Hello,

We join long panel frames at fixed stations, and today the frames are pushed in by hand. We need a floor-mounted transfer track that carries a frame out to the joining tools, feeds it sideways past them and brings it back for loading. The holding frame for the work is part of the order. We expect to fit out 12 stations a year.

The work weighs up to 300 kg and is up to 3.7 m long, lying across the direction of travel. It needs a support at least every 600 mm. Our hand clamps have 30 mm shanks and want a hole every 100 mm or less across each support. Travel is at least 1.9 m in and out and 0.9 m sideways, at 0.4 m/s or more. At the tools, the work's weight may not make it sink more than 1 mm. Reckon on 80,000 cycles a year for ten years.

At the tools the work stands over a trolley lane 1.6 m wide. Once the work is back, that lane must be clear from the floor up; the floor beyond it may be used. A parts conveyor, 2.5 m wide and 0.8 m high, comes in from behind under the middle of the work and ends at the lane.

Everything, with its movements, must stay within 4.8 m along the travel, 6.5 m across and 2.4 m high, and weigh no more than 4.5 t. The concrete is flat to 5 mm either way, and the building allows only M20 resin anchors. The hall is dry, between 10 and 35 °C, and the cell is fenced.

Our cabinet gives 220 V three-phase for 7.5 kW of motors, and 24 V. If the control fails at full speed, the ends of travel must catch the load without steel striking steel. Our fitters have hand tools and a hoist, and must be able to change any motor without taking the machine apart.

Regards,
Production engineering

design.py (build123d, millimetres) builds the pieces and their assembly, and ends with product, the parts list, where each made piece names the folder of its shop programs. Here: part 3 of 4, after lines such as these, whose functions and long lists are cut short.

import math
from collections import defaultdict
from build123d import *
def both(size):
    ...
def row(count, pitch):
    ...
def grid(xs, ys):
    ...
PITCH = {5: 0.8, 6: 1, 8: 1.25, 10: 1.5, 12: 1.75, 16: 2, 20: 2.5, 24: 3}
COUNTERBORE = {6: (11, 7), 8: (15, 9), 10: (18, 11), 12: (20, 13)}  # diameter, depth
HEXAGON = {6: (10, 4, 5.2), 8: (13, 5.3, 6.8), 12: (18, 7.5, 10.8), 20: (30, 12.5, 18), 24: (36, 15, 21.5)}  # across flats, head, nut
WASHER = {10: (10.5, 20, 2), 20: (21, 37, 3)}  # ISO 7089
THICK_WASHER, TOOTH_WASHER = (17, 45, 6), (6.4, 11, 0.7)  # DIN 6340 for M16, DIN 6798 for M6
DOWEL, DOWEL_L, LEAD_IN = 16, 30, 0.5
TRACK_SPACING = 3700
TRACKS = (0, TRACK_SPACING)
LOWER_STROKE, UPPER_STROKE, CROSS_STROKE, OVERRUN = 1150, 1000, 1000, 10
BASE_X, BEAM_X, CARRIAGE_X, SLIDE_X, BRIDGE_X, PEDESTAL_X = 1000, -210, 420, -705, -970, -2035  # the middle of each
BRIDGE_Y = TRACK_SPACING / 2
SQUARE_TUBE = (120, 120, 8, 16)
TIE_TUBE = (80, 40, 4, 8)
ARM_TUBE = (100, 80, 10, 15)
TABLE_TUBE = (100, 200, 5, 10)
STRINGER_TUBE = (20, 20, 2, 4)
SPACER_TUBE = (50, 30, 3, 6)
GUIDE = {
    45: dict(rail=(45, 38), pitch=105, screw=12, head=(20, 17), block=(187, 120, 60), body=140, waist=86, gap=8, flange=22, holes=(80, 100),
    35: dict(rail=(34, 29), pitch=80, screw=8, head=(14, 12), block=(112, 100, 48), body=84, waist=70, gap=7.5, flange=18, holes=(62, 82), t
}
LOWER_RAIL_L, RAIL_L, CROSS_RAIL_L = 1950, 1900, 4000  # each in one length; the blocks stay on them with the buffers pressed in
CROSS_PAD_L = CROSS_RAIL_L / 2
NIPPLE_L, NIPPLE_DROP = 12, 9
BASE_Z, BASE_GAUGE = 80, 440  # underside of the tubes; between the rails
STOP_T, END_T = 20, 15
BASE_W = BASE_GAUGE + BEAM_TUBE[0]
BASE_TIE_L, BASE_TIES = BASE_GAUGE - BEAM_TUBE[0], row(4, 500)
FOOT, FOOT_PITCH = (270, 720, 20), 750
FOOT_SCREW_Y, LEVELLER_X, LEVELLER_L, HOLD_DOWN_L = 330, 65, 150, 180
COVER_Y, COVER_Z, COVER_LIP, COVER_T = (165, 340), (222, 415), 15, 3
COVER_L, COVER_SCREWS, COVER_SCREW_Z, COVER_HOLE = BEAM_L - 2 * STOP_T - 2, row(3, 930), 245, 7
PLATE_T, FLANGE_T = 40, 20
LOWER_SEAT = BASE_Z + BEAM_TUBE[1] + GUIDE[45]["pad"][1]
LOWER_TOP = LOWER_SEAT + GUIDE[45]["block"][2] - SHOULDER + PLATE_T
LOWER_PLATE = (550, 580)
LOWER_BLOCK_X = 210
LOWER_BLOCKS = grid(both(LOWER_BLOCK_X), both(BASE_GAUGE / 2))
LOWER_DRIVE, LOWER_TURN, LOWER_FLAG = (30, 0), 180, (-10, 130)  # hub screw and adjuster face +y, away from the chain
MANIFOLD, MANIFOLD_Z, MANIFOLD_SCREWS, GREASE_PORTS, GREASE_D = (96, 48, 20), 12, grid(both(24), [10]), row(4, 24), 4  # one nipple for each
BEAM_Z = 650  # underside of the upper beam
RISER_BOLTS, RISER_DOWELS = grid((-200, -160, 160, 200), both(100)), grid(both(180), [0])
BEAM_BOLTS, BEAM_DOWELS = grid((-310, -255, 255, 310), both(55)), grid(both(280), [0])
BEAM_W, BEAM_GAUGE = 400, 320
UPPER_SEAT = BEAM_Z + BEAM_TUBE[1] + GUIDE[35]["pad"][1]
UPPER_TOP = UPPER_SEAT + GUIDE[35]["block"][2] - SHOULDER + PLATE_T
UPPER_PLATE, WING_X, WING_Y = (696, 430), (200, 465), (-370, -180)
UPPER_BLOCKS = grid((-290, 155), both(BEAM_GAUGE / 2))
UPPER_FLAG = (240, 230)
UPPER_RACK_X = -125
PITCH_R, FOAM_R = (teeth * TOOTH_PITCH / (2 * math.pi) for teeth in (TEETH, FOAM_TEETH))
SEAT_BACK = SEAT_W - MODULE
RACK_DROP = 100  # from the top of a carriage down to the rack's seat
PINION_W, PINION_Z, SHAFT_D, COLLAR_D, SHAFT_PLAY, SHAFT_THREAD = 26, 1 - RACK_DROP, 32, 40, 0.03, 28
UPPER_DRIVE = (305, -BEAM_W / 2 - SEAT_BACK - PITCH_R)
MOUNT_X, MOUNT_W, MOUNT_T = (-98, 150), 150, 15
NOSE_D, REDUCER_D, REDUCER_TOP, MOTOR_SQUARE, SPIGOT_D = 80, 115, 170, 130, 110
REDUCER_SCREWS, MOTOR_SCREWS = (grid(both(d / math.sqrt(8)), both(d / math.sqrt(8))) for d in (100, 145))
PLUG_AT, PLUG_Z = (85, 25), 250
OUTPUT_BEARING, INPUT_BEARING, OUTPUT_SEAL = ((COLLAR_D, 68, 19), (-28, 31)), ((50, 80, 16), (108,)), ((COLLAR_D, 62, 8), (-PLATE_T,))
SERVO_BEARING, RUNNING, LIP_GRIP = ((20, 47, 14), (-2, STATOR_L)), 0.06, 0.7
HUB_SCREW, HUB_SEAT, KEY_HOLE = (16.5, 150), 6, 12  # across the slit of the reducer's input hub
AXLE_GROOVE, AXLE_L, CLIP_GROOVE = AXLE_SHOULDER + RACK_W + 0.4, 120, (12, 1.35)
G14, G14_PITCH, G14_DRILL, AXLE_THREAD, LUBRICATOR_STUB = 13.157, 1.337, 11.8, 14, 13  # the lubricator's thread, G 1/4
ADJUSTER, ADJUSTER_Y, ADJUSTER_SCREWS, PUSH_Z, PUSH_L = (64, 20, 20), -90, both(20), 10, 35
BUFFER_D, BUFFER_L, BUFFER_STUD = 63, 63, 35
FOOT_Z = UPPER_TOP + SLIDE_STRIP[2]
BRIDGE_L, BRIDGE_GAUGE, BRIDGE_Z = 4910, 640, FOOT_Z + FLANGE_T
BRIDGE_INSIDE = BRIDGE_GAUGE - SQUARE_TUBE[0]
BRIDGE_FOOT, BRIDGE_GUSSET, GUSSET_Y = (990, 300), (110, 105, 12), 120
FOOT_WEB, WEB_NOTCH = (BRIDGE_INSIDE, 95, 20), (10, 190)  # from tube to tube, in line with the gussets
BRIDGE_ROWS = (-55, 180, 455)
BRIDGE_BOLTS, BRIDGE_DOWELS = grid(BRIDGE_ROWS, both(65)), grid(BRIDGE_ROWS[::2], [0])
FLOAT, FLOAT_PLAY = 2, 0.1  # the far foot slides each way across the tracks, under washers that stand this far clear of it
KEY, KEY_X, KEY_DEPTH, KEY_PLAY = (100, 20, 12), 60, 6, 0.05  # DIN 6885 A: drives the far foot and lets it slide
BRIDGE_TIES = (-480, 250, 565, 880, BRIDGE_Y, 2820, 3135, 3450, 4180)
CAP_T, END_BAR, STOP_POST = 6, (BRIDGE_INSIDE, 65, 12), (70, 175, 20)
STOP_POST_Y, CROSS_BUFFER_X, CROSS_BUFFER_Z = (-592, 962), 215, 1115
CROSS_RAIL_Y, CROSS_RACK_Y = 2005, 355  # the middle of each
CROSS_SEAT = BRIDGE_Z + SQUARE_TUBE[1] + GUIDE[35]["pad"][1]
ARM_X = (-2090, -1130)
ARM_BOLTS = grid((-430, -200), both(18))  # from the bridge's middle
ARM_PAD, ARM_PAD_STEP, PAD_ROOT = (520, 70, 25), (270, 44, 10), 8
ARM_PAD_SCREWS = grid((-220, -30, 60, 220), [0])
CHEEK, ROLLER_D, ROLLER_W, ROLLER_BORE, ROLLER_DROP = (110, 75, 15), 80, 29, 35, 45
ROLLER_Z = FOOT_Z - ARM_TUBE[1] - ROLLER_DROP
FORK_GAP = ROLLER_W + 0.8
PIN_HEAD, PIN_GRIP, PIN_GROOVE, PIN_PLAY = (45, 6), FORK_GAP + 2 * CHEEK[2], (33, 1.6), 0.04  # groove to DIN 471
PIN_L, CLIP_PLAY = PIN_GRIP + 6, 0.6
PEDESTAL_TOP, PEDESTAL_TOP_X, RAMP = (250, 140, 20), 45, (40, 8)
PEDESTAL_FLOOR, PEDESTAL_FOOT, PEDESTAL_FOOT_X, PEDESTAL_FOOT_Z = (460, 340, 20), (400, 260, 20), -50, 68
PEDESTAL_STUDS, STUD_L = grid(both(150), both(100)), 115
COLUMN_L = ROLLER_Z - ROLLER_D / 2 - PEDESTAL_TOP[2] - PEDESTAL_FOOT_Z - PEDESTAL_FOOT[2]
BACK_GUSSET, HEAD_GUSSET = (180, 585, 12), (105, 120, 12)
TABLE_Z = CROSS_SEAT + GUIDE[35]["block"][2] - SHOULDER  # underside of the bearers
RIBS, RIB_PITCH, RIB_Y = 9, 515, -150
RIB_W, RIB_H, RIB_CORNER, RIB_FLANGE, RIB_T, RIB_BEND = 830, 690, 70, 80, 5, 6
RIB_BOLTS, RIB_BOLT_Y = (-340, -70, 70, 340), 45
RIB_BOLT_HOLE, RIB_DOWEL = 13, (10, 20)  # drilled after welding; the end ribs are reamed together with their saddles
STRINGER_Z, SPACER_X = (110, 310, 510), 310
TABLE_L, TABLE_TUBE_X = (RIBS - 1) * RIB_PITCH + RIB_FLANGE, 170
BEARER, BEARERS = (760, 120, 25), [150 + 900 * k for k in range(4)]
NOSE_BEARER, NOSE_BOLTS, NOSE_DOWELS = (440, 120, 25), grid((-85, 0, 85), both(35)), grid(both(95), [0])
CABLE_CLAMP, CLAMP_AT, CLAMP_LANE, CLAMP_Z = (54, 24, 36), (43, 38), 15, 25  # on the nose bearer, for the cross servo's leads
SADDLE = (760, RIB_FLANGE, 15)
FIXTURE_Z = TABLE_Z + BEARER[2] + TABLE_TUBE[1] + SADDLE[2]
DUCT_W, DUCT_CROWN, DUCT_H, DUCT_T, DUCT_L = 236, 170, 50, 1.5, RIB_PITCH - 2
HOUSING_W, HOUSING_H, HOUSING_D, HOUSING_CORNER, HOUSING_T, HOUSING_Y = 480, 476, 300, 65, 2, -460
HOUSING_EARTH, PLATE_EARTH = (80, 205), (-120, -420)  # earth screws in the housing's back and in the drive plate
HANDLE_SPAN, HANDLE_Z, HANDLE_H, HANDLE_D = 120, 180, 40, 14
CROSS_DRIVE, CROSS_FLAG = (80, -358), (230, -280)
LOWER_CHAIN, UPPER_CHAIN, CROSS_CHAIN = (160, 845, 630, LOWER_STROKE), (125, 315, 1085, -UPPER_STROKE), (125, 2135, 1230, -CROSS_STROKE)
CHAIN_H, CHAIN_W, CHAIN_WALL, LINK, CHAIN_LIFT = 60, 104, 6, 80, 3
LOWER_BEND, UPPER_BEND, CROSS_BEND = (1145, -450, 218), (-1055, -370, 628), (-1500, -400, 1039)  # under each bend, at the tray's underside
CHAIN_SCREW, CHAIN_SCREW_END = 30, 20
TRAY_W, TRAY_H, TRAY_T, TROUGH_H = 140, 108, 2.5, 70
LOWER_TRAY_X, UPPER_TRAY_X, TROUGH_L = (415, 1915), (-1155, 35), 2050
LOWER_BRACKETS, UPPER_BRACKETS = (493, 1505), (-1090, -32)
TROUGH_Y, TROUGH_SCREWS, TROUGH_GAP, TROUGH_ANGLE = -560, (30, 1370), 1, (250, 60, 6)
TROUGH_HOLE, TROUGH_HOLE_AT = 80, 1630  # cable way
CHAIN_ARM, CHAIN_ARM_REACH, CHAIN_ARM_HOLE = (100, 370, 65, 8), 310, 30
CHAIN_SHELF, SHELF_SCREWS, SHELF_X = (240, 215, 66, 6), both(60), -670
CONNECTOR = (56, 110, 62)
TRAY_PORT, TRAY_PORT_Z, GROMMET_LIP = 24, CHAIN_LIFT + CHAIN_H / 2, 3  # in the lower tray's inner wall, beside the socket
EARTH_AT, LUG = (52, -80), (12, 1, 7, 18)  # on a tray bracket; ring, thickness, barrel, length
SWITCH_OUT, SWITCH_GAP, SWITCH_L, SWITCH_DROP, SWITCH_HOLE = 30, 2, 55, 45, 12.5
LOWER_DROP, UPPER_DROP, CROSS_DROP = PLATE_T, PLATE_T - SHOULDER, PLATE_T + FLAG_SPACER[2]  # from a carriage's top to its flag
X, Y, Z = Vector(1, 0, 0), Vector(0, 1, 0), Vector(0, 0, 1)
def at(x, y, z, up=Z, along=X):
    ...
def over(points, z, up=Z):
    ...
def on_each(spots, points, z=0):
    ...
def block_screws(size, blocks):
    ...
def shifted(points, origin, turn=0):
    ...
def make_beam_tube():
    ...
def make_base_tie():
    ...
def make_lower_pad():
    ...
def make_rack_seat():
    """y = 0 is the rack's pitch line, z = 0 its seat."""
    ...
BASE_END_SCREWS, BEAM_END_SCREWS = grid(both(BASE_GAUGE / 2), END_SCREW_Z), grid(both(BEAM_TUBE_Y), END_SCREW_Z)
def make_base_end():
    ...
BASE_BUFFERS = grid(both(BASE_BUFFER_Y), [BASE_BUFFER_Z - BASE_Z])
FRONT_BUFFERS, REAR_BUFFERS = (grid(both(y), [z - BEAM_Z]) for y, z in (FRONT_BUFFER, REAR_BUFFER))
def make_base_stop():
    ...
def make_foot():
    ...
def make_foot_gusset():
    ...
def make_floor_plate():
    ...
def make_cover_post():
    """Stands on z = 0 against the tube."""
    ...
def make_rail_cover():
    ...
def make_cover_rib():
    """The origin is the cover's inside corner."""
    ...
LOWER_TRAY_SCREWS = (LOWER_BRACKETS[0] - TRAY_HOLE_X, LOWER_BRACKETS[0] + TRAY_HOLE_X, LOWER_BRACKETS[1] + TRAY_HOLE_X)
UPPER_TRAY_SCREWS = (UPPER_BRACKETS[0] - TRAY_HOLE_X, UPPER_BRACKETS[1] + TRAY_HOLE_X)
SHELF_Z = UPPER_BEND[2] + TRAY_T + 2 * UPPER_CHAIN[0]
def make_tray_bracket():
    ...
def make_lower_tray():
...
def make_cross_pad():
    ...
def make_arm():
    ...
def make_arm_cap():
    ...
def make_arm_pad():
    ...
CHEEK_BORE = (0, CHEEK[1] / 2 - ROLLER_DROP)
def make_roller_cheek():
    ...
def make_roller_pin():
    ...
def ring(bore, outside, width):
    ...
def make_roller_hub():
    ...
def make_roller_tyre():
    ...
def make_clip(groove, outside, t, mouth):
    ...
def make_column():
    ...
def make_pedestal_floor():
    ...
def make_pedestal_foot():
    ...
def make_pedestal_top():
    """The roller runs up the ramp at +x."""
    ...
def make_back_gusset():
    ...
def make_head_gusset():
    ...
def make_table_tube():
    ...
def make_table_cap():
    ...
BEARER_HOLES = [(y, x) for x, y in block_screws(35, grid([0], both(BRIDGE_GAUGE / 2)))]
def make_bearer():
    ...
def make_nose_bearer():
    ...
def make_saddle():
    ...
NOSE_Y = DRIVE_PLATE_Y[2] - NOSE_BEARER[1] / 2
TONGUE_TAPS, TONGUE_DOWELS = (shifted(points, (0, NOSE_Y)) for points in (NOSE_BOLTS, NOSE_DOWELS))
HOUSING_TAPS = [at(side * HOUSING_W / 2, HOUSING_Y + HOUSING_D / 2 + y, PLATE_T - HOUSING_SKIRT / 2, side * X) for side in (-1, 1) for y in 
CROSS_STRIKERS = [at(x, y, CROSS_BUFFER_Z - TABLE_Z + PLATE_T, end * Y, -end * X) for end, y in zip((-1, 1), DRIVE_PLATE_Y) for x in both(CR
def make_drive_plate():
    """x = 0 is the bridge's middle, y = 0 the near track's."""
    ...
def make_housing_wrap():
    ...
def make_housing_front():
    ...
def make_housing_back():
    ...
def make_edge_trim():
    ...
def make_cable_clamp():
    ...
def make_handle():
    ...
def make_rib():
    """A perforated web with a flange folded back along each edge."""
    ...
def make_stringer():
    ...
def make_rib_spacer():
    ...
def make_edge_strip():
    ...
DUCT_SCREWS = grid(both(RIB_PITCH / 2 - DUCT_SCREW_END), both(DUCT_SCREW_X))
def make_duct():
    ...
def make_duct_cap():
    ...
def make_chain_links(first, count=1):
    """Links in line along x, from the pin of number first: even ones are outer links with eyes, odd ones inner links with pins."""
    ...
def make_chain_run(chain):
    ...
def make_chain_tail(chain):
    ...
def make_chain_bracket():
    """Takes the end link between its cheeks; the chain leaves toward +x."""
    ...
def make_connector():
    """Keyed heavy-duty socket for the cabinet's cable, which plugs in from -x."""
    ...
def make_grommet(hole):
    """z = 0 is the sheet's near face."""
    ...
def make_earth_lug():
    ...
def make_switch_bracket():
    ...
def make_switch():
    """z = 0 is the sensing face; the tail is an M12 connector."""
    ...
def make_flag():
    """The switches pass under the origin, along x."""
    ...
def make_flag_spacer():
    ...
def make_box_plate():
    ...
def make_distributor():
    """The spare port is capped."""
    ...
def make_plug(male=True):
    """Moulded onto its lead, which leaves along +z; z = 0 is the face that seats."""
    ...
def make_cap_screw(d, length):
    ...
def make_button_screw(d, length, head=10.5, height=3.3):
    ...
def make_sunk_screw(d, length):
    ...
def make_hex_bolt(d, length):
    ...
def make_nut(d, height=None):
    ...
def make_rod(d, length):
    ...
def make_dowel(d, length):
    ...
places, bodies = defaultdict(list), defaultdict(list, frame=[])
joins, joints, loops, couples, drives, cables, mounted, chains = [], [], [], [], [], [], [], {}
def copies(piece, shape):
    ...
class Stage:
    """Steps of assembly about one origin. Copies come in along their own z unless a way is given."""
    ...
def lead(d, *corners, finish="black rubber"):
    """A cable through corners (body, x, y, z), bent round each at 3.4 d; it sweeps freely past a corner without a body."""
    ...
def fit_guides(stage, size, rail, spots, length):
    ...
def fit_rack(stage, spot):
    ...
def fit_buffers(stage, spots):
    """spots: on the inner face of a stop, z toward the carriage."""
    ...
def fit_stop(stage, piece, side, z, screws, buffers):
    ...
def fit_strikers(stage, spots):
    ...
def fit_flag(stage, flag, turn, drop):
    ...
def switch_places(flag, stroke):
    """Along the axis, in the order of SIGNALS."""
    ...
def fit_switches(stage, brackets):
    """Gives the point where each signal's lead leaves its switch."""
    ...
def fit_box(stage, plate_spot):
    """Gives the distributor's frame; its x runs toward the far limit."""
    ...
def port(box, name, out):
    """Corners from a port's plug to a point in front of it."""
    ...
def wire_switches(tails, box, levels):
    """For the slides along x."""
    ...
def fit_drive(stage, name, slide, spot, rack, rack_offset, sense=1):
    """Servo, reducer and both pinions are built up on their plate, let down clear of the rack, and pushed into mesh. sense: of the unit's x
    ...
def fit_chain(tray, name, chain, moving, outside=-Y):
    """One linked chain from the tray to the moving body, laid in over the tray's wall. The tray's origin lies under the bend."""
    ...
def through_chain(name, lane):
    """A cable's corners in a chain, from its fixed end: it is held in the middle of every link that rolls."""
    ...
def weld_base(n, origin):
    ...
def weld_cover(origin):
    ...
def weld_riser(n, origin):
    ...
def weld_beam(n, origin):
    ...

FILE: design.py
def weld_bridge(origin):
    bridge = Stage("bridge", "bridge", origin)
    middle, top = BRIDGE_Z + SQUARE_TUBE[1] / 2, BRIDGE_Z + SQUARE_TUBE[1]
    feet = bridge.put("Bridge foot", *[Pos(0, y, FOOT_Z) for y in TRACKS])
    tubes = bridge.put("Bridge tube", *[at(x, BRIDGE_Y, middle, along=Y) for x in both(BRIDGE_GAUGE / 2)], on=feet)
    webs = [bridge.put(web, *[at(0, y + v + FOOT_WEB[2] / 2, BRIDGE_Z, -Y) for v in both(GUSSET_Y)], way=Z, on=[foot, *tubes])
            for web, y, foot in zip(("Notched web", "Foot web"), TRACKS, feet)]
    ties = bridge.put("Bridge tie", *[Pos(0, y, TIE_TOP - TIE_TUBE[1] / 2) for y in BRIDGE_TIES], on=tubes)
    bridge.put("Rack seat", CROSS_RACK, on=ties[:4] + webs[0])
    for end in (-1, 1):
        bridge.put("End bar", at(0, BRIDGE_Y + end * (BRIDGE_Y - STOP_POST_Y[0] - END_BAR[2]), BRIDGE_Z + END_BAR[1] / 2, end * Y), on=tubes)
    for side, beam in zip((-1, 1), tubes):
        x, outside = side * BRIDGE_GAUGE / 2, side * (BRIDGE_GAUGE + SQUARE_TUBE[0]) / 2
        for end in (-1, 1):
            bridge.put("Bridge cap", at(x, BRIDGE_Y + end * BRIDGE_L / 2, middle, end * Y), on=[beam])
        for y, foot in zip(TRACKS, feet):
            spots = [at(outside, y + v + side * BRIDGE_GUSSET[2] / 2, BRIDGE_Z, -side * Y, side * X) for v in both(GUSSET_Y)]
            bridge.put("Bridge gusset", *spots, way=side * X, on=[foot, beam])
        posts = [at(side * (BRIDGE_INSIDE - STOP_POST[0]) / 2, y + (end - side) * STOP_T / 2, BRIDGE_Z + STOP_POST[1] / 2, side * Y, -side * X) for end, y in zip((-1, 1), STOP_POST_Y)]
        bridge.put("Stop post", *posts, way=Z, on=[beam])
        for y in both(CROSS_PAD_L / 2):
            bridge.put("Cross pad", at(x, CROSS_RAIL_Y + y, top, along=-side * Y), on=[beam])
    angles = [at(-(BRIDGE_GAUGE + SQUARE_TUBE[0]) / 2, y - TROUGH_ANGLE[1] / 2, CROSS_BEND[2], -Z, -X) for y in TROUGH_SEATS]
    bridge.put("Trough angle", *angles, way=-X, on=tubes[:1])
    bridge.put("Switch bracket", *CROSS_SWITCHES, on=tubes[1:])
    bridge.put("Box plate", BRIDGE_BOX, way=Z, on=tubes[1:])
    return bridge


def build_arm(n, y):
    arm = Stage(f"arm {n}", "bridge", Pos(0, y))
    middle, roller = FOOT_Z - ARM_TUBE[1] / 2, f"roller {n}"
    beam = arm.put("Arm", Pos(sum(ARM_X) / 2, 0, middle))
    for side, x in zip((-1, 1), ARM_X):
        arm.put("Arm cap", at(x, 0, middle, side * X), on=beam)
        arm.put("Roller cheek", at(PEDESTAL_X, side * FORK_GAP / 2, ROLLER_Z - CHEEK_BORE[1], side * Y, -side * X), way=-Z, on=beam)
    axle = at(PEDESTAL_X, ROLLER_W / 2, ROLLER_Z, -Y)
    arm.step(arm.lay("Roller hub", axle) + arm.lay("Roller tyre", axle, body=roller), -Z, 100)
    pin = arm.put("Roller pin", at(PEDESTAL_X, -PIN_GRIP / 2, ROLLER_Z, -Y), travel=80)
    arm.put("Circlip", at(PEDESTAL_X, PIN_GRIP / 2 + CLIP_PLAY + 0.05, ROLLER_Z, Y), travel=10, on=pin, how="snap")
    pad = Pos(ARM_X[0] + ARM_PAD[0] / 2, 0, FOOT_Z)
    arm.put("Arm pad", pad)
    arm.screw("Cap screw M10x25", *[pad * head for head in over(ARM_PAD_SCREWS, ARM_PAD[2] - COUNTERBORE[10][1])])
    joints.append({"name": roller, "type": "hinge", "on": "bridge", "moves": roller, "at": [PEDESTAL_X, y, ROLLER_Z], "axis": [0, 1, 0]})
    return arm


def build_pedestal(site, n, y):
    floor = site.moved(Pos(PEDESTAL_X + PEDESTAL_FOOT_X, y))
    post = Stage(f"pedestal {n}", "frame", Pos(PEDESTAL_X, y))
    low = PEDESTAL_FOOT_Z + PEDESTAL_FOOT[2]
    foot = post.put("Pedestal foot", Pos(PEDESTAL_FOOT_X, 0, PEDESTAL_FOOT_Z))
    column = post.put("Column", at(0, 0, low + COLUMN_L / 2, X, Z), way=Z, on=foot)
    top = post.put("Pedestal top", Pos(PEDESTAL_TOP_X, 0, low + COLUMN_L), on=column)
    post.put("Back gusset", at(-SQUARE_TUBE[0] / 2, -BACK_GUSSET[2] / 2, low, Y, -X), way=-X, on=foot + column)
    post.put("Head gusset", at(SQUARE_TUBE[0] / 2, -HEAD_GUSSET[2] / 2, low + COLUMN_L, Y), way=X, on=top + column)
    long_stud = PEDESTAL_STUDS[2]
    mounted.extend(floor.put("Pedestal floor", Location()))
    floor.put("Long stud", Pos(*long_stud, HOLD_DOWN_L + 1))
    floor.put("Short stud", *over([p for p in PEDESTAL_STUDS if p != long_stud], STUD_L + 1))
    floor.put("Nut M20", *over(PEDESTAL_STUDS, PEDESTAL_FLOOR[2]))
    floor.put("Nut M20", *over(PEDESTAL_STUDS, PEDESTAL_FOOT_Z - HEXAGON[20][2]))
    site.take(post)
    floor.put("Washer M20", *over(PEDESTAL_STUDS, low), travel=110)
    floor.put("Nut M20", *over(PEDESTAL_STUDS, low + WASHER[20][2]), travel=110)


def build_table(origin):
    table = Stage("table", "table", origin)
    tube_z, middle = TABLE_Z + BEARER[2] + TABLE_TUBE[1] / 2, RIB_Y + TABLE_L / 2
    bearers = table.put("Bearer", *[Pos(0, y, TABLE_Z) for y in BEARERS]) + table.put("Nose bearer", Pos(0, NOSE_Y, TABLE_Z))
    tubes = table.put("Table tube", *[at(x, middle, tube_z, along=Y) for x in both(TABLE_TUBE_X)], on=bearers)
    for x, beam in zip(both(TABLE_TUBE_X), tubes):
        for end in (-1, 1):
            table.put("Table cap", at(x, middle + end * TABLE_L / 2, tube_z, end * Y), on=[beam])
    table.put("Saddle", *[Pos(0, y + RIB_FLANGE / 2, FIXTURE_Z - SADDLE[2]) for y in RIB_FRONTS], on=tubes)
    arms = (NOSE_Y, CROSS_BEND[1] + CROSS_CHAIN[1] - CHAIN_SCREW_END - CHAIN_ARM_HOLE)
    arm_z = CROSS_BEND[2] + TRAY_T + 2 * CROSS_CHAIN[0]
    table.put("Chain arm", *[at(-TABLE_TUBE_X - TABLE_TUBE[0] / 2, y, arm_z, along=-Y) for y in arms], way=-X, on=tubes[:1])
    nose = Stage("drive plate", "table", origin * Pos(0, 0, TABLE_Z - PLATE_T))
    deck_plate = nose.put("Drive plate", Location())
    nose.put("Dowel", *over(TONGUE_DOWELS, PLATE_T - DOWEL_L / 2), travel=40, on=deck_plate, how="press")
    fit_flag(nose, CROSS_FLAG, -90, CROSS_DROP)
    fit_strikers(nose, CROSS_STRIKERS)
    nose.put("Earth lug", Pos(*PLATE_EARTH, PLATE_T))
    nose.bond("Button screw M6x12", Pos(*PLATE_EARTH, PLATE_T + LUG[1]))
    table.take(nose, -Z, 300)
    table.screw("Cap screw M12x45", *over(TONGUE_TAPS, TABLE_Z + NOSE_BEARER[2]))
    clamp = Pos(CLAMP_AT[0], NOSE_Y + CLAMP_AT[1], TABLE_Z + NOSE_BEARER[2])
    table.put("Cable clamp", clamp, travel=50)
    table.screw("Cap screw M6x45", clamp * Pos(0, 0, CABLE_CLAMP[2]))
    return table


def weld_fixture(origin):
    fixture = Stage("fixture", "table", origin * Pos(0, 0, FIXTURE_Z))
    ribs = fixture.put("Rib", at(0, RIB_Y, 0, Y, -X))
    for y in RIB_FRONTS[1:]:
        spot = at(SPACER_X, y - (RIB_PITCH - RIB_T) / 2, RIB_H - RIB_T - RIB_BEND - SPACER_TUBE[1] / 2, along=Y)
        spacer = fixture.put("Rib spacer", spot, way=Y, on=ribs[-1:])
        ribs += fixture.put("Rib", at(0, y, 0, Y, -X), on=spacer)
    for side in (-1, 1):
        spots = [at(side * (RIB_W + STRINGER_TUBE[0]) / 2, RIB_Y + TABLE_L / 2, z, along=Y) for z in STRINGER_Z]
        fixture.put("Stringer", *spots, way=side * X, on=ribs)
    for k, y in enumerate(BAYS):
        fixture.put("Edge strip", at((RIB_W - RIB_CORNER) / 2, y, RIB_H - RIB_CORNER / 2, (X + Z).normalized(), Y), on=ribs[k:k + 2])
    return fixture


def weld_end_duct(origin, end):
    duct = Stage(f"end duct {len(places['Duct cap']) + 1}", "table", origin)
    sheet = duct.put("Duct", Location())
    duct.put("Duct cap", at(end * (DUCT_L / 2 - DUCT_T), 0, 0, end * X, end * Y), on=sheet)
    return duct


def build_housing(origin):
    housing = Stage("housing", "table", origin * Pos(0, HOUSING_Y + HOUSING_D / 2, TABLE_Z))
    wrap = housing.put("Housing wrap", at(0, 0, 0, along=Y))
    for end, wall in ((-1, "Housing front"), (1, "Housing back")):
        housing.put(wall, at(0, end * (HOUSING_D / 2 - HOUSING_T), 0, end * Y, -end * X), on=wrap)
    back = housing.moved(at(0, HOUSING_D / 2 - HOUSING_T, 0, Y, -X))
    back.put("Edge trim", Location(), way=-Y, on=["Housing back-1"], how="clamp")
    back.bond("Button screw M6x12", Pos(*HOUSING_EARTH, HOUSING_T))
    stud = back.moved(at(*HOUSING_EARTH, 0, -Z, -X))
    stud.put("Earth lug", Location(), travel=15)
    stud.put("Nut M6", Pos(0, 0, LUG[1]), travel=15)
    barrel = (LUG[1] + LUG[2]) / 2  # the earth wire's loop lets the housing lift clear of the servo
    lead(EARTH_D, *onward([("table", *stud.point(-LUG[3], 0, barrel))], "table", dict(x=BRIDGE_X - 200), dict(z=1500), dict(y=PLATE_EARTH[1]),
                          dict(z=TABLE_Z + barrel), dict(x=BRIDGE_X + PLATE_EARTH[0] - LUG[3])))
    for side in (-1, 1):
        housing.put("Handle", at(side * HOUSING_W / 2, 0, HANDLE_Z, side * X))
        housing.screw("Button screw M6x12", *[at(side * (HOUSING_W / 2 - HOUSING_T), y, HANDLE_Z, -side * X) for y in both(HANDLE_SPAN / 2)])
    return housing


RIB_FRONTS = [RIB_Y + k * RIB_PITCH for k in range(RIBS)]
BAYS = [y + RIB_BOLT_Y + RIB_PITCH / 2 for y in RIB_FRONTS[:-1]]
TROUGHS = [at(CROSS_BEND[0] - BRIDGE_X, TROUGH_Y + TROUGH_L * k, CROSS_BEND[2], along=way) for k, way in ((0.5, Y), (1.5, -Y))]
TROUGH_SEATS = [(spot * Pos(x - TROUGH_L / 2, 0)).position.Y for spot in TROUGHS for x in TROUGH_SCREWS]
LOWER_RACK = Pos(0, -PITCH_R, LOWER_TOP - RACK_DROP) * Rot(0, 0, LOWER_TURN)
UPPER_RACK = Pos(UPPER_RACK_X - BEAM_X, -BEAM_W / 2 - SEAT_BACK, UPPER_TOP - RACK_DROP)
CROSS_RACK = at(CROSS_DRIVE[0] - PITCH_R, CROSS_RACK_Y, TABLE_Z - RACK_DROP, along=Y)
LOWER_SWITCHES = [Pos(x - BASE_X, BASE_TIE_L / 2, LOWER_TOP - LOWER_DROP - SWITCH_DROP) for x in switch_places(CARRIAGE_X + LOWER_FLAG[0], LOWER_STROKE)]
UPPER_SWITCHES = [at(x - BEAM_X, BEAM_W / 2, UPPER_TOP - UPPER_DROP - SWITCH_DROP, along=-X) for x in switch_places(SLIDE_X + UPPER_FLAG[0], UPPER_STROKE)]
CROSS_SWITCHES = [at(BRIDGE_INSIDE / 2, y, TABLE_Z - CROSS_DROP - SWITCH_DROP, along=-Y) for y in switch_places(CROSS_FLAG[1], CROSS_STROKE)]
BASE_BOX, BEAM_BOX, BRIDGE_BOX = at(0, BASE_TIE_L / 2, 190, -Y), at(288 - BEAM_X, BEAM_W / 2, 710, Y), at(BRIDGE_INSIDE / 2, 410, 1030, -X, Y)

# Leads, and their lanes side by side in the lower and upper chains
POWER_D, ENCODER_D, TRUNK_D, SWITCH_D, EARTH_D = 11, 8, 7, 4, 5
EARTH_SCREW = Vector(LOWER_BRACKETS[0] + EARTH_AT[0], EARTH_AT[1] - BASE_W / 2, LOWER_BEND[2])
LANE = {"upper power": -39, "upper encoder": -27, "cross power": -15, "cross encoder": -3, "cross trunk": 7, "upper trunk": 17, "lower power": 28, "lower encoder": 40}


def feed(n, name):
    """From a base's connector through the lower chain and, unless it ends on the lower slide, through the upper one."""
    lane, y = LANE[name], TRACKS[n - 1]
    low = LOWER_BEND[2] + CHAIN_LIFT + CHAIN_H / 2
    corners = [("frame", LOWER_TRAY_SCREWS[0] + CONNECTOR[0] / 2, y + LOWER_BEND[1] + lane, low), *through_chain(f"lower {n}", lane)]
    if lane < LANE["upper trunk"]:
        corners += [("lower", 250, *corners[-1][2:4]), ("lower", 90, y + UPPER_BEND[1] + lane, UPPER_BEND[2] + CHAIN_LIFT + CHAIN_H / 2), *through_chain(f"upper {n}", -lane)]
    return corners


def onward(corners, body, *moves):
    """Adds corners; each move names the coordinates that change."""
    for move in moves:
        x, y, z = corners[-1][1:4]
        corners.append((body, move.get("x", x), move.get("y", y), move.get("z", z)))
    return corners


def pipe_blocks(carriage):
    """A grease line from each lower block to the manifold, clear of the drive and the flag"""
    z, fitting = LOWER_SEAT + GUIDE[45]["block"][2] - NIPPLE_DROP, LOWER_BLOCK_X - GUIDE[45]["block"][0] / 2 - NIPPLE_L
    for lane, end, turn_x in zip(GREASE_PORTS, (1, -1, -1, 1), (88, 76, 76, 88)):
        rail = math.copysign(BASE_GAUGE / 2, lane)
        corners = ((end * fitting, rail), (turn_x, rail), (turn_x, lane), (LOWER_PLATE[0] / 2, lane))
        lead(GREASE_D, *[("lower", *carriage.point(x, y, z)) for x, y in corners], finish="white plastic")

def wire_track(n, y, base_box, beam_box):
    for kind, d, side, turn_x in (("power", POWER_D, 1, 254), ("encoder", ENCODER_D, -1, 268)):
        lead(d, *onward(feed(n, "lower " + kind), "lower", dict(x=turn_x), dict(y=y + side * PLUG_AT[1]), dict(x=CARRIAGE_X + LOWER_DRIVE[0] - PLUG_AT[0]), dict(z=LOWER_TOP + PLUG_Z)))
    for kind, d, side, rise_x, behind, level in (("power", POWER_D, -1, -520, -170, 1090), ("encoder", ENCODER_D, 1, -535, -155, 1110)):
        plug_x, plug_y = SLIDE_X + UPPER_DRIVE[0] + PLUG_AT[0], y + UPPER_DRIVE[1] + side * PLUG_AT[1]
        lead(d, *onward(feed(n, "upper " + kind), "bridge", dict(x=rise_x), dict(z=level), dict(y=y + behind), dict(x=plug_x), dict(y=plug_y), dict(z=UPPER_TOP + PLUG_Z)))
    trunk = port(beam_box, "trunk", 40)[::-1]
    lead(TRUNK_D, *onward(feed(n, "upper trunk"), "lower", dict(x=trunk[0][1]), dict(y=trunk[0][2])), *trunk)
    socket_x, socket_y, socket_z = LOWER_TRAY_SCREWS[0], y + LOWER_BEND[1] + CONNECTOR[1] / 2, LOWER_BEND[2] + TRAY_PORT_Z
    lead(TRUNK_D, *onward(port(base_box, "trunk", 40), "frame", dict(z=120), dict(x=450), dict(x=393, z=70), dict(y=y - 295), dict(z=195),
                          dict(y=y - 350), dict(z=socket_z), dict(x=socket_x - 4), dict(y=socket_y)))
    lead(EARTH_D, *onward([("frame", socket_x + 4, socket_y, socket_z)], "frame", dict(y=y + EARTH_SCREW.Y), dict(x=socket_x + 32),
                          dict(x=socket_x + 62, z=EARTH_SCREW.Z + LUG[2] / 2), dict(x=EARTH_SCREW.X - LUG[3])))


def wire_bridge(tails, box):
    for kind, d, side, turn_x, back_y, run_x, cross_y, rise_y in (("power", POWER_D, 1, -686, -274, -844, 1080, 1820), ("encoder", ENCODER_D, -1, -700, -288, -829, 1060, 1800)):
        lane = -15 * side
        corners = onward(feed(1, "cross " + kind), "bridge", dict(x=turn_x), dict(y=back_y), dict(x=run_x), dict(z=1030), dict(y=cross_y), dict(z=945),
                         dict(x=CROSS_BEND[0] + lane), dict(z=CROSS_BEND[2] + CHAIN_LIFT + CHAIN_H / 2))
        corners += through_chain("cross", lane)
        lead(d, *onward(corners, "table", dict(y=rise_y), dict(z=1155), dict(x=BRIDGE_X + CLAMP_AT[0] + side * CLAMP_LANE), dict(y=1600),
                        dict(y=1400, z=TABLE_Z + NOSE_BEARER[2] + CLAMP_Z), dict(y=-188), dict(z=1300),
                        dict(x=BRIDGE_X + CROSS_DRIVE[0] + side * PLUG_AT[1], y=CROSS_DRIVE[1] + PLUG_AT[0]), dict(z=TABLE_Z + PLUG_Z)))
    trunk = port(box, "trunk", 26)[::-1]
    lead(TRUNK_D, *onward(feed(1, "cross trunk"), "bridge", dict(x=-712), dict(y=-300), dict(x=trunk[0][1]), dict(z=trunk[0][3])), *trunk)
    for (signal, tail), out in zip(tails.items(), (36, 44, 26)):
        lead(SWITCH_D, *onward(port(box, signal, out), "bridge", dict(y=tail.Y), dict(z=960), dict(x=tail.X), dict(z=tail.Z)))


def build_track(site, n, y):
    """One unit, from the floor up to its upper carriage."""
    base, studs = site.moved(Pos(BASE_X, y)), grid(row(3, FOOT_PITCH), both(FOOT_SCREW_Y))
    mounted.extend(base.put("Floor plate", *over(studs, 0)))
    base.put("Long stud", *over(studs, HOLD_DOWN_L + 1))
    site.take(weld_base(n, base.origin))
    base.put("Washer M20", *over(studs, BASE_Z), travel=105)
    base.put("Nut M20", *over(studs, BASE_Z + WASHER[20][2]), travel=105)
    fit_guides(base, 45, "Lower rail", over(grid([0], both(BASE_GAUGE / 2)), LOWER_SEAT), LOWER_RAIL_L)
    rack, base_box = fit_rack(base, LOWER_RACK), fit_box(base, BASE_BOX)
    wire_switches(fit_switches(base, LOWER_SWITCHES), base_box, (112, 122, 122))

    carriage = site.moved(Pos(CARRIAGE_X, y), "lower")
    carriage.put("Lower block", *[at(u, v, LOWER_SEAT, along=-math.copysign(1, u) * X) for u, v in LOWER_BLOCKS], way=-X, travel=800)
    deck = Stage(f"lower carriage {n}", "lower", carriage.origin * Pos(0, 0, LOWER_TOP - PLATE_T))
    deck_plate = deck.put("Lower carriage", Location())
    deck.put("Dowel", *over(RISER_DOWELS, PLATE_T - DOWEL_L / 2), travel=40, on=deck_plate, how="press")
    fit_flag(deck, LOWER_FLAG, 0, LOWER_DROP)
    deck.put("Grease manifold", MANIFOLD_AT, travel=30)
    deck.screw("Cap screw M6x20", *on_each([MANIFOLD_AT], MANIFOLD_SCREWS, MANIFOLD[2] - COUNTERBORE[6][1]), clear=10)
    site.take(deck)
    carriage.screw("Cap screw M12x40", *over(block_screws(45, LOWER_BLOCKS), LOWER_TOP - COUNTERBORE[12][1]))
    pipe_blocks(carriage)
    for side in (-1, 1):
        fit_stop(base, "Base stop", side, BASE_Z, BASE_END_SCREWS, BASE_BUFFERS)
    fit_drive(carriage, f"lower {n}", "lower slide", Pos(*LOWER_DRIVE, LOWER_TOP) * Rot(0, 0, LOWER_TURN), rack, CARRIAGE_X + LOWER_DRIVE[0] - BASE_X, sense=-1)
    riser = carriage.moved(Pos(0, 0, LOWER_TOP))
    site.take(weld_riser(n, riser.origin))
    riser.screw("Cap screw M16x40", *over(RISER_BOLTS, FLANGE_T))
    for side in (-1, 1):
        site.take(weld_cover(base.origin * at(0, 0, 0, along=-side * X)), side * Y, 400)
        base.bond("Button screw M6x12", *[at(x, side * COVER_Y[1], COVER_SCREW_Z, side * Y) for x in COVER_SCREWS])

    track = site.moved(Pos(0, y))
    track.put("Lower tray", Pos(sum(LOWER_TRAY_X) / 2, *LOWER_BEND[1:]), travel=220)
    tray_y = [LOWER_BEND[1] + v for v in both(CHAIN_SCREW)]
    track.bond("Button screw M6x10", *over(grid(LOWER_TRAY_SCREWS[2:], tray_y), LOWER_BEND[2] + TRAY_T))
    track.put("Tray grommet", at(LOWER_TRAY_SCREWS[0], LOWER_BEND[1] + TRAY_W / 2 - TRAY_T, LOWER_BEND[2] + TRAY_PORT_Z, -Y), travel=20)
    track.put("Earth lug", Pos(EARTH_SCREW))
    track.bond("Button screw M6x10", Pos(EARTH_SCREW + LUG[1] * Z))
    track.put("Connector", Pos(LOWER_TRAY_SCREWS[0], LOWER_BEND[1], LOWER_BEND[2] + TRAY_T))
    track.screw("Button screw M6x12", *over(grid(LOWER_TRAY_SCREWS[:1], tray_y), LOWER_BEND[2] + TRAY_T + 4))
    fit_chain(track.moved(Pos(*LOWER_BEND)), f"lower {n}", LOWER_CHAIN, "lower")

    beam = site.moved(Pos(BEAM_X, y), "lower")
    carriage.put("Dowel", *over(BEAM_DOWELS, BEAM_Z - FLANGE_T - DOWEL_L / 2), travel=40, on=[f"Riser top-{n}"], how="press")
    site.take(weld_beam(n, beam.origin))
    carriage.screw("Cap screw M16x40", *over(BEAM_BOLTS, BEAM_Z))
    fit_guides(beam, 35, "Upper rail", over(grid([0], both(BEAM_GAUGE / 2)), UPPER_SEAT), RAIL_L)
    rack, beam_box = fit_rack(beam, UPPER_RACK), fit_box(beam, BEAM_BOX)
    wire_switches(fit_switches(beam, UPPER_SWITCHES), beam_box, (760, 770, 760))
    shelf = track.moved(Location(), "lower")
    shelf.put("Upper tray", Pos(sum(UPPER_TRAY_X) / 2, *UPPER_BEND[1:]))
    shelf.bond("Button screw M6x10", *over(grid(UPPER_TRAY_SCREWS[:1], [UPPER_BEND[1] + v for v in both(CHAIN_SCREW)]), UPPER_BEND[2] + TRAY_T))

    slide = site.moved(Pos(SLIDE_X, y), "bridge")
    slide.put("Upper block", *[at(u, v, UPPER_SEAT, along=-math.copysign(1, u) * X) for u, v in UPPER_BLOCKS], way=-X, travel=800)
    deck = Stage(f"upper carriage {n}", "bridge", slide.origin * Pos(0, 0, UPPER_TOP - PLATE_T))
    deck_plate = deck.put("Upper carriage", Location())
    if n == 1:
        deck.put("Dowel", *over(SLIDE_DOWELS, PLATE_T - DOWEL_L / 2), travel=40, on=deck_plate, how="press")
    fit_flag(deck, UPPER_FLAG, 0, UPPER_DROP)
    fit_strikers(deck, SLIDE_STRIKERS)
    deck.put("Chain shelf", Pos(SHELF_X - SLIDE_X, -UPPER_PLATE[1] / 2, SHELF_Z - UPPER_TOP + PLATE_T), way=-Y)
    deck.screw("Cap screw M8x20", *[spot * Pos(0, 0, CHAIN_SHELF[3]) for spot in SHELF_TAPS])
    site.take(deck)
    slide.screw("Cap screw M10x40", *over(block_screws(35, UPPER_BLOCKS), UPPER_TOP - COUNTERBORE[10][1]))
    fit_stop(beam, "Front stop", -1, BEAM_Z, BEAM_END_SCREWS, FRONT_BUFFERS)
    fit_stop(beam, "Rear stop", 1, BEAM_Z, BEAM_END_SCREWS, REAR_BUFFERS)
    fit_drive(slide, f"upper {n}", "upper slide", Pos(*UPPER_DRIVE, UPPER_TOP), rack, SLIDE_X + UPPER_DRIVE[0] - UPPER_RACK_X)
    fit_chain(shelf.moved(at(*UPPER_BEND, along=-X)), f"upper {n}", UPPER_CHAIN, "bridge", outside=Y)
    wire_track(n, y, base_box, beam_box)


def build_machine():
    site = Stage("site", "frame")
    for name, on, moves, origin, axis, stroke in (("lower slide", "frame", "lower", [CARRIAGE_X, 0, LOWER_SEAT], [1, 0, 0], LOWER_STROKE),
                                                  ("upper slide", "lower", "bridge", [SLIDE_X, 0, UPPER_SEAT], [1, 0, 0], UPPER_STROKE),
                                                  ("cross slide", "bridge", "table", [BRIDGE_X, BRIDGE_Y, CROSS_SEAT], [0, 1, 0], CROSS_STROKE)):
        joints.append({"name": name, "type": "slide", "on": on, "moves": moves, "at": origin, "axis": axis, "range": [-OVERRUN, stroke]})
    for n, y in enumerate(TRACKS, 1):
        build_track(site, n, y)
        build_pedestal(site, n, y)

    bridge = site.moved(Pos(BRIDGE_X, 0), "bridge")
    bridge.put("Slide strip", *over(grid(BRIDGE_ROWS, TRACKS), UPPER_TOP), travel=30)
    bridge.put("Key", Pos(KEY_X, TRACK_SPACING, UPPER_TOP - KEY_DEPTH), travel=30)
    site.take(weld_bridge(bridge.origin))
    far_bolts = shifted(BRIDGE_BOLTS, (0, TRACK_SPACING))
    bridge.put("Float sleeve", *over(far_bolts, UPPER_TOP), travel=30)
    seats = over(BRIDGE_BOLTS, BRIDGE_Z) + over(far_bolts, BRIDGE_Z + FLOAT_PLAY)
    bridge.put("Thick washer", *seats, travel=20)
    bridge.screw("Cap screw M16x50", *[seat * Pos(0, 0, THICK_WASHER[2]) for seat in seats])
    for n, y in enumerate(TRACKS, 1):
        site.take(build_arm(n, y), -X)
        bridge.screw("Cap screw M10x30", *over(shifted(ARM_BOLTS, (0, y)), BRIDGE_Z))
    fit_guides(bridge, 35, "Cross rail", [at(x, CROSS_RAIL_Y, CROSS_SEAT, along=Y) for x in both(BRIDGE_GAUGE / 2)], CROSS_RAIL_L)
    rack = fit_rack(bridge, CROSS_RACK)
    tails, box = fit_switches(bridge, CROSS_SWITCHES), fit_box(bridge, BRIDGE_BOX)
    for y, way in zip(STOP_POST_Y, (Y, -Y)):
        fit_buffers(bridge, [at(x, y, CROSS_BUFFER_Z, way) for x in both(CROSS_BUFFER_X)])
    for spot in TROUGHS:
        bridge.put("Trough", spot)
    bridge.put("Trough grommet", TROUGHS[0] * Pos(TROUGH_HOLE_AT - TROUGH_L / 2, 0, TRAY_T), travel=20)
    seats = TROUGH_SEATS[:1] + TROUGH_SEATS[2:]
    bridge.bond("Button screw M6x10", *over(grid([CROSS_BEND[0] - BRIDGE_X + u for u in both(CHAIN_SCREW)], seats), CROSS_BEND[2] + TRAY_T))

    table, blocks = bridge.moved(Location(), "table"), grid(both(BRIDGE_GAUGE / 2), BEARERS)
    table.put("Upper block", *[at(x, y, CROSS_SEAT, along=Y) for x, y in blocks], way=-Y, travel=3800)
    site.take(build_table(table.origin))
    table.screw("Cap screw M10x35", *over([(x, y + v) for y in BEARERS for x, v in BEARER_HOLES], TABLE_Z + BEARER[2]))
    fit_drive(table, "cross", "cross slide", at(*CROSS_DRIVE, TABLE_Z, along=Y), rack, CROSS_DRIVE[1] - CROSS_RACK_Y)
    fit_chain(site.moved(at(*CROSS_BEND, along=-Y), "bridge"), "cross", CROSS_CHAIN, "table")
    wire_bridge(tails, box)
    site.take(build_housing(table.origin))
    for spot in HOUSING_TAPS:
        table.bond("Button screw M6x12", Pos(0, 0, TABLE_Z - PLATE_T) * spot)
    site.take(weld_fixture(table.origin))
    rib_feet = [y + RIB_BOLT_Y for y in RIB_FRONTS]
    table.put("Washer M10", *over(grid(RIB_BOLTS, rib_feet), FIXTURE_Z + RIB_T), travel=20)
    table.screw("Cap screw M10x20", *over(grid(RIB_BOLTS, rib_feet), FIXTURE_Z + RIB_T + WASHER[10][2]))
    for k in (0, RIBS - 1):
        table.put("Fixture dowel", Pos(0, rib_feet[k], FIXTURE_Z + RIB_T + 1 - RIB_DOWEL[1]), travel=30, on=[f"Saddle-{k + 1}"], how="press")
    ducts = [at(0, y, FIXTURE_Z + RIB_H, along=Y) for y in BAYS]
    for end, duct in ((-1, ducts[0]), (1, ducts[-1])):
        site.take(weld_end_duct(table.origin * duct, end), travel=300)
    table.put("Duct", *ducts[1:-1])
    table.screw("Button screw M5x8", *[duct * head for duct in ducts for head in over(DUCT_SCREWS, DUCT_T)])
    return site.steps


def made(names, material, finish):
    return {name: {"folder": name.lower().replace(" ", "_"), "material": material, "finish": finish} for name in names.split(", ")}


def bought(name, grams, finish, material="steel", **more):
    return {"bought": name, "grams": grams, "finish": finish, "material": material, **more}


def threads(points, d, z0, z1, male=False, pitch=None):
    return [{"male": male, "d": d, "pitch": pitch or PITCH[d], "from": [x, y, z0], "to": [x, y, z1]} for x, y in points]


def block_threads(size):
    guide = GUIDE[size]
    return threads(block_screws(size, [(0, 0)]), guide["thread"], guide["block"][2], guide["block"][2] - guide["flange"])


if __name__ == "__main__":
    order = build_machine()
    assembly = Compound(children=[
        *copies("Beam tube", make_beam_tube()),  # Beam tube
        *copies("Base tie", make_base_tie()),  # Base tie
        *copies("Foot gusset", make_foot_gusset()),  # Foot gusset
        *copies("Beam tie", make_beam_tie()),  # Beam tie
        *copies("Base stop", make_base_stop()),  # Base stop
        *copies("Front stop", make_front_stop()),  # Front stop
        *copies("Rear stop", make_rear_stop()),  # Rear stop
        *copies("Stop post", make_stop_post()),  # Stop post
        *copies("Riser rib", make_riser_rib()),  # Riser rib
        *copies("Cover post", make_cover_post()),  # Cover post
        *copies("Lower carriage", make_lower_carriage()),  # Lower carriage
        *copies("Upper carriage", make_upper_carriage()),  # Upper carriage
        *copies("Base end", make_base_end()),  # Base end
        *copies("Beam end", make_beam_end()),  # Beam end
        *copies("Foot", make_foot()),  # Foot
        *copies("Riser foot", make_riser_foot()),  # Riser foot
        *copies("Riser top", make_riser_top()),  # Riser top
        *copies("Riser side", make_riser_side()),  # Riser side
        *copies("Riser web", make_riser_web()),  # Riser web
        *copies("Beam flange", make_beam_flange()),  # Beam flange
        *copies("Lower pad", make_lower_pad()),  # Lower pad
        *copies("Upper pad", make_upper_pad()),  # Upper pad
        *copies("Cross pad", make_cross_pad()),  # Cross pad
        *copies("Arm", make_arm()),  # Arm
        *copies("Arm cap", make_arm_cap()),  # Arm cap
        *copies("Column", make_column()),  # Column
        *copies("Back gusset", make_back_gusset()),  # Back gusset
        *copies("Head gusset", make_head_gusset()),  # Head gusset
        *copies("Bridge gusset", make_bridge_gusset()),  # Bridge gusset
        *copies("Bridge tie", make_bridge_tie()),  # Bridge tie
        *copies("Table tube", make_table_tube()),  # Table tube
        *copies("Table cap", make_table_cap()),  # Table cap
        *copies("Nose bearer", make_nose_bearer()),  # Nose bearer
        *copies("Bridge tube", make_bridge_tube()),  # Bridge tube
        *copies("Saddle", make_saddle()),  # Saddle
        *copies("Pedestal foot", make_pedestal_foot()),  # Pedestal foot
        *copies("Pedestal floor", make_pedestal_floor()),  # Pedestal floor
        *copies("Floor plate", make_floor_plate()),  # Floor plate
        *copies("Roller cheek", make_roller_cheek()),  # Roller cheek
        *copies("Rack seat", make_rack_seat()),  # Rack seat
        *copies("Bridge cap", make_bridge_cap()),  # Bridge cap
        *copies("End bar", make_end_bar()),  # End bar
        *copies("Bridge foot", make_bridge_foot()),  # Bridge foot
        *copies("Bearer", make_bearer()),  # Bearer
        *copies("Drive plate", make_drive_plate()),  # Drive plate
        *copies("Pedestal top", make_pedestal_top()),  # Pedestal top
        *copies("Arm pad", make_arm_pad()),  # Arm pad
        *copies("Reducer plate", make_reducer_plate()),  # Reducer plate
        *copies("Tray bracket", make_tray_bracket()),  # Tray bracket
        *copies("Trough angle", make_trough_angle()),  # Trough angle
        *copies("Chain arm", make_chain_arm()),  # Chain arm
        *copies("Chain shelf", make_chain_shelf()),  # Chain shelf
        *copies("Switch bracket", make_switch_bracket()),  # Switch bracket
        *copies("Box plate", make_box_plate()),  # Box plate
        *copies("Rib", make_rib()),  # Rib
        *copies("Stringer", make_stringer()),  # Stringer
        *copies("Rib spacer", make_rib_spacer()),  # Rib spacer
        *copies("Rail cover", make_rail_cover()),  # Rail cover
        *copies("Cover rib", make_cover_rib()),  # Cover rib
        *copies("Lower tray", make_lower_tray()),  # Lower tray
        *copies("Upper tray", make_upper_tray()),  # Upper tray
        *copies("Trough", make_trough()),  # Trough
        *copies("Housing wrap", make_housing_wrap()),  # Housing wrap
        *copies("Housing front", make_housing_front()),  # Housing front
        *copies("Housing back", make_housing_back()),  # Housing back
        *copies("Duct", make_duct()),  # Duct
        *copies("Adjuster", make_adjuster()),  # Adjuster
        *copies("Flag", make_flag()),  # Flag
        *copies("Oiler axle", make_oiler_axle()),  # Oiler axle
        *copies("Thrust cap", make_thrust_cap()),  # Thrust cap
        *copies("Roller pin", make_roller_pin()),  # Roller pin
        *copies("Pinion", make_pinion()),  # Pinion
        *copies("Service side", make_service_side()),  # Service side
        *copies("Foot web", make_foot_web()),  # Foot web
        *copies("Notched web", make_notched_web()),  # Notched web
        *copies("Slide strip", make_slide_strip()),  # Slide strip
        *copies("Float sleeve", make_float_sleeve()),  # Float sleeve
        *copies("Striker", make_striker()),  # Striker
        *copies("Flag spacer", make_flag_spacer()),  # Flag spacer
        *copies("Edge strip", make_edge_strip()),  # Edge strip
        *copies("Duct cap", make_duct_cap()),  # Duct cap
        *copies("Lower rail", make_rail(45, LOWER_RAIL_L)),  # Lower rail
        *copies("Upper rail", make_rail(35, RAIL_L)),  # Upper rail
        *copies("Cross rail", make_rail(35, CROSS_RAIL_L)),  # Cross rail
        *copies("Lower block", make_guide_block(45)),  # Lower block
        *copies("Upper block", make_guide_block(35)),  # Upper block
        *copies("Rack", make_rack()),  # Rack
        *copies("Servo stator", make_servo_stator()),  # Servo stator
        *copies("Servo rotor", make_servo_rotor()),  # Servo rotor
        *copies("Servo brake", make_servo_brake()),  # Servo brake
        *copies("Servo encoder", make_servo_encoder()),  # Servo encoder
        *copies("Servo plugs", make_servo_plugs()),  # Servo plugs
        *copies("Reducer case", make_reducer_case()),  # Reducer case
        *copies("Reducer input", make_reducer_input()),  # Reducer input
        *copies("Reducer output", make_reducer_output()),  # Reducer output
        *copies("Servo bearing", make_bearing(SERVO_BEARING)),  # Servo bearing
        *copies("Output bearing", make_bearing(OUTPUT_BEARING)),  # Output bearing
        *copies("Input bearing", make_bearing(INPUT_BEARING)),  # Input bearing
        *copies("Output seal", make_output_seal()),  # Output seal
        *copies("Blanking plug", make_blanking_plug()),  # Blanking plug
        *copies("Inner cone ring", make_cone_ring(outer=False)),  # Inner cone ring
        *copies("Outer cone ring", make_cone_ring(outer=True)),  # Outer cone ring
        *copies("Foam pinion", make_foam_pinion()),  # Foam pinion
        *copies("Lubricator", make_lubricator()),  # Lubricator
        *copies("Buffer", make_buffer()),  # Buffer
        *copies("Buffer stud", make_buffer_stud()),  # Buffer stud
        *copies("Roller hub", make_roller_hub()),  # Roller hub
        *copies("Roller tyre", make_roller_tyre()),  # Roller tyre
        *copies("Handle", make_handle()),  # Handle
        *copies("Connector", make_connector()),  # Connector
        *copies("Tray grommet", make_grommet(TRAY_PORT)),  # Tray grommet
        *copies("Trough grommet", make_grommet(TROUGH_HOLE)),  # Trough grommet
        *copies("Earth lug", make_earth_lug()),  # Earth lug
        *copies("Switch", make_switch()),  # Switch
        *copies("Distributor", make_distributor()),  # Distributor
        *copies("Switch socket", make_plug(male=False)),  # Switch socket
        *copies("Switch plug", make_plug()),  # Switch plug
        *copies("Trunk plug", make_plug()),  # Trunk plug
        *copies("Edge trim", make_edge_trim()),  # Edge trim
        *copies("Cable clamp", make_cable_clamp()),  # Cable clamp
        *copies("Grease manifold", make_grease_manifold()),  # Grease manifold
        *copies("Key", make_key()),  # Key
        *copies("Dowel", make_dowel(DOWEL, DOWEL_L)),  # Dowel
        *copies("Fixture dowel", make_dowel(*RIB_DOWEL)),  # Fixture dowel
        *copies("Outer link", make_chain_links(0)),  # Outer link
        *copies("Inner link", make_chain_links(1)),  # Inner link
        *copies("Chain bracket", make_chain_bracket()),  # Chain bracket
        *copies("Lower chain run", make_chain_run(LOWER_CHAIN)),  # Lower chain run
        *copies("Lower chain tail", make_chain_tail(LOWER_CHAIN)),  # Lower chain tail
        *copies("Upper chain run", make_chain_run(UPPER_CHAIN)),  # Upper chain run
        *copies("Upper chain tail", make_chain_tail(UPPER_CHAIN)),  # Upper chain tail
        *copies("Cross chain run", make_chain_run(CROSS_CHAIN)),  # Cross chain run
        *copies("Cross chain tail", make_chain_tail(CROSS_CHAIN)),  # Cross chain tail
        *copies("Cap screw M5x25", make_cap_screw(5, 25)),  # Cap screw M5x25
        *copies("Cap screw M6x20", make_cap_screw(6, 20)),  # Cap screw M6x20
        *copies("Cap screw M6x30", make_cap_screw(6, 30)),  # Cap screw M6x30
        *copies("Cap screw M6x40", make_cap_screw(6, 40)),  # Cap screw M6x40
        *copies("Cap screw M6x45", make_cap_screw(6, 45)),  # Cap screw M6x45
        *copies("Cap screw M6x70", make_cap_screw(6, 70)),  # Cap screw M6x70
        *copies("Cap screw M8x20", make_cap_screw(8, 20)),  # Cap screw M8x20
        *copies("Cap screw M8x25", make_cap_screw(8, 25)),  # Cap screw M8x25
        *copies("Cap screw M8x30", make_cap_screw(8, 30)),  # Cap screw M8x30
        *copies("Cap screw M8x35", make_cap_screw(8, 35)),  # Cap screw M8x35
        *copies("Cap screw M10x20", make_cap_screw(10, 20)),  # Cap screw M10x20
        *copies("Cap screw M10x25", make_cap_screw(10, 25)),  # Cap screw M10x25
        *copies("Cap screw M10x30", make_cap_screw(10, 30)),  # Cap screw M10x30
        *copies("Cap screw M10x35", make_cap_screw(10, 35)),  # Cap screw M10x35
        *copies("Cap screw M10x40", make_cap_screw(10, 40)),  # Cap screw M10x40
        *copies("Cap screw M12x35", make_cap_screw(12, 35)),  # Cap screw M12x35
        *copies("Cap screw M12x40", make_cap_screw(12, 40)),  # Cap screw M12x40
        *copies("Cap screw M12x45", make_cap_screw(12, 45)),  # Cap screw M12x45
        *copies("Cap screw M16x40", make_cap_screw(16, 40)),  # Cap screw M16x40
        *copies("Cap screw M16x50", make_cap_screw(16, 50)),  # Cap screw M16x50
        *copies("Button screw M5x8", make_button_screw(5, 8, 9.5, 2.75)),  # Button screw M5x8
        *copies("Button screw M6x10", make_button_screw(6, 10)),  # Button screw M6x10
        *copies("Button screw M6x12", make_button_screw(6, 12)),  # Button screw M6x12
        *copies("Sunk screw M6x25", make_sunk_screw(6, 25)),  # Sunk screw M6x25
        *copies("Sunk screw M12x35", make_sunk_screw(12, 35)),  # Sunk screw M12x35
        *copies("Hex bolt M8x35", make_hex_bolt(8, PUSH_L)),  # Hex bolt M8x35
        *copies("Leveller", make_hex_bolt(24, LEVELLER_L)),  # Leveller
        *copies("Long stud", make_rod(20, HOLD_DOWN_L)),  # Long stud
        *copies("Short stud", make_rod(20, STUD_L)),  # Short stud
        *copies("Nut M6", make_nut(6)),  # Nut M6
        *copies("Nut M8", make_nut(8)),  # Nut M8
        *copies("Nut M12", make_nut(12)),  # Nut M12
        *copies("Nut M20", make_nut(20)),  # Nut M20
        *copies("Nut M24", make_nut(24)),  # Nut M24
        *copies("Switch nut", make_nut(12, 6)),  # Switch nut
        *copies("Washer M10", ring(*WASHER[10])),  # Washer M10
        *copies("Thick washer", ring(*THICK_WASHER)),  # Thick washer
        *copies("Tooth washer", ring(*TOOTH_WASHER)),  # Tooth washer
        *copies("Washer M20", ring(*WASHER[20])),  # Washer M20
        *copies("E-clip", make_clip(CLIP_GROOVE[0], 23, 1.3, 10)),  # E-clip
        *copies("Circlip", make_clip(PIN_GROOVE[0], 42, 1.5, 4)),  # Circlip
    ])

    S235, S355, DC01, C45 = "mild steel S235", "structural steel S355", "steel DC01", "steel C45"
    BLACK, DARK, GREY, LIGHT = "#2a2a2a paint", "#505251 paint", "#707173 paint", "#909596 paint"
    YELLOW, OLIVE, TAUPE, BEIGE = "#d8d800 paint", "#96960a paint", "#857f78 paint", "#b5aaa0 paint"
    SERVO = "AC servo motor 220 V 1500 W, 4.8 N m at 3000 rpm, 130 flange, with thermal protector, 24 V holding brake and 23-bit absolute encoder, IP67"
    REDUCER = "planetary reducer 20:1, two stages, size 120, 5 arcmin, long pilot, heavy-duty output for 9 kN radial"
    SLEEVE = "expansion sleeve of cone rings 32 x 36 x 7"
    BUFFER, ROLLER = "polyurethane buffer 63 x 63 with M12 stud", "yoke track roller bearing NUTR 3580, sealed"
    CHAIN = "cable chain 60 x 104, pitch 80, with radius stops and strain-relief end brackets"
    ROLLER_GUIDE = "profile rail guide, size 45, with long roller blocks"
    product = {
        "name": "Twin telescopic floor track with cross slide",
        "yearly": 12,
        "pieces": {
            **made("Beam tube, Base tie, Foot gusset, Beam tie, Base stop, Front stop, Rear stop, Stop post, Riser rib, Cover post, Lower carriage, Upper carriage", S355, DARK),
            **made("Base end, Beam end, Foot, Riser foot, Riser top, Riser side, Riser web, Beam flange, Lower pad, Upper pad, Cross pad, Arm, Arm cap, Column, Back gusset, Head gusset, Bridge gusset, Bridge tie, Table tube, Table cap, Nose bearer, Cover rib, Service side, Foot web, Notched web", S355, GREY),
            **made("Bridge tube, Saddle, Pedestal foot, Pedestal floor", S355, LIGHT),
            **made("Floor plate, Roller cheek", S355, BLACK),
            **made("Rack seat, Bridge cap, End bar", S355, OLIVE),
            **made("Bridge foot, Bearer, Drive plate, Pedestal top, Arm pad, Reducer plate, Striker", S355, YELLOW),
            **made("Tray bracket, Trough angle, Chain arm, Chain shelf, Switch bracket, Box plate", S235, GREY),
            **made("Rib, Stringer, Edge strip", S235, TAUPE),
            **made("Rib spacer", S235, BEIGE),
            **made("Rail cover, Lower tray, Upper tray, Trough", DC01, GREY),
            **made("Housing wrap, Housing front, Housing back", DC01, YELLOW),
            **made("Duct, Duct cap", DC01, "white paint"),
            **made("Adjuster, Flag, Flag spacer", S235, "blackened steel"),
            **made("Oiler axle, Float sleeve", C45, "blackened steel"),

            **made("Thrust cap", "alloy steel 42CrMo4", "blackened steel"),  # bar as sold, quenched and tempered; its 12.9 screw takes 130 N m
            **made("Roller pin", C45, YELLOW),
            **made("Slide strip", "phosphor bronze", "bronze"),
            "Pinion": bought("helical pinion module 2, 30 teeth, bore 32, case-hardened and ground, quality 6", 450, "blackened steel"),
            "Lower rail": bought(ROLLER_GUIDE, 19500, "steel"),
            "Lower block": bought(ROLLER_GUIDE, 4200, "steel", threads=block_threads(45)),
            "Upper rail": bought("profile rail guide, size 35", 12000, "steel"),
            "Cross rail": bought("profile rail guide, size 35", 25200, "steel"),
            "Upper block": bought("profile rail guide, size 35", 1550, "steel", threads=block_threads(35)),
            "Rack": bought("helical rack module 2, 24 x 24 x 1750, hardened and ground", 7100, "blackened steel"),
            "Servo stator": bought(SERVO, 3500, GREY, "aluminium"),
            "Servo rotor": bought(SERVO, 1900, "steel"),
            "Servo brake": bought(SERVO, 1600, "#a0a6a6 paint", "aluminium"),
            "Servo encoder": bought(SERVO, 200, "#3c3c3e plastic", "plastic"),
            "Servo plugs": bought(SERVO, 200, "black plastic", "plastic"),
            "Reducer case": bought(REDUCER, 4500, "#7c8082 paint", threads=threads(REDUCER_SCREWS, 8, MOUNT_T, MOUNT_T + 20) + threads(MOTOR_SCREWS, 8, REDUCER_TOP, REDUCER_TOP - 20)),
            "Reducer input": bought(REDUCER, 700, "steel", threads=[{"male": False, "d": 6, "pitch": 1, "from": [HUB_SCREW[0], 0.5, HUB_SCREW[1]], "to": [HUB_SCREW[0], 18, HUB_SCREW[1]]}]),
            "Reducer output": bought(REDUCER, 2500, "steel", threads=threads([(0, 0)], 12, PINION_Z + 1, PINION_Z + SHAFT_THREAD)),
            "Servo bearing": bought(SERVO, 106, "steel"),  # 6204
            "Output bearing": bought(REDUCER, 270, "steel"),  # taper roller bearings 32008 X, back to back
            "Input bearing": bought(REDUCER, 260, "steel"),  # 6010
            "Output seal": bought(REDUCER, 20, "black rubber", "rubber NBR"),
            "Blanking plug": bought("blanking plug 12", 1, "black rubber", "rubber NBR"),
            "Inner cone ring": bought(SLEEVE, 5, "steel"),
            "Outer cone ring": bought(SLEEVE, 6, "steel"),
            "Foam pinion": bought("lubricating pinion, polyurethane foam, module 2, 18 teeth", 10, "#3a3a3a plastic", "foam"),
            "Lubricator": bought("automatic grease lubricator 250 ml, G 1/4", 400, "#e6e600 plastic", "plastic", threads=threads([(0, 0)], G14, 0, -LUBRICATOR_STUB, True, G14_PITCH)),
            "Buffer": bought(BUFFER, 110, "#d8601c plastic", "TPU"),
            "Buffer stud": bought(BUFFER, 100, "blackened steel", threads=threads([(0, 0)], 12, 0, -BUFFER_STUD, male=True)),
            "Roller hub": bought(ROLLER, 220, "steel"),
            "Roller tyre": bought(ROLLER, 620, "blackened steel"),
            "Handle": bought("bow handle 120, M6", 45, "black plastic", "PA6-GF30", threads=threads(grid(both(HANDLE_SPAN / 2), [0]), 6, 0, 14)),
            "Connector": bought("heavy-duty modular socket, keyed, 400 V 16 A and signal inserts", 450, GREY, "aluminium"),
            "Tray grommet": bought(f"cable grommet for a hole of {TRAY_PORT}", 3, "black rubber", "rubber EPDM"),
            "Trough grommet": bought(f"cable grommet for a hole of {TROUGH_HOLE}", 12, "black rubber", "rubber EPDM"),
            "Earth lug": bought("ring terminal M6 for a 6 mm2 earth wire", 3, "zinc steel", "copper"),
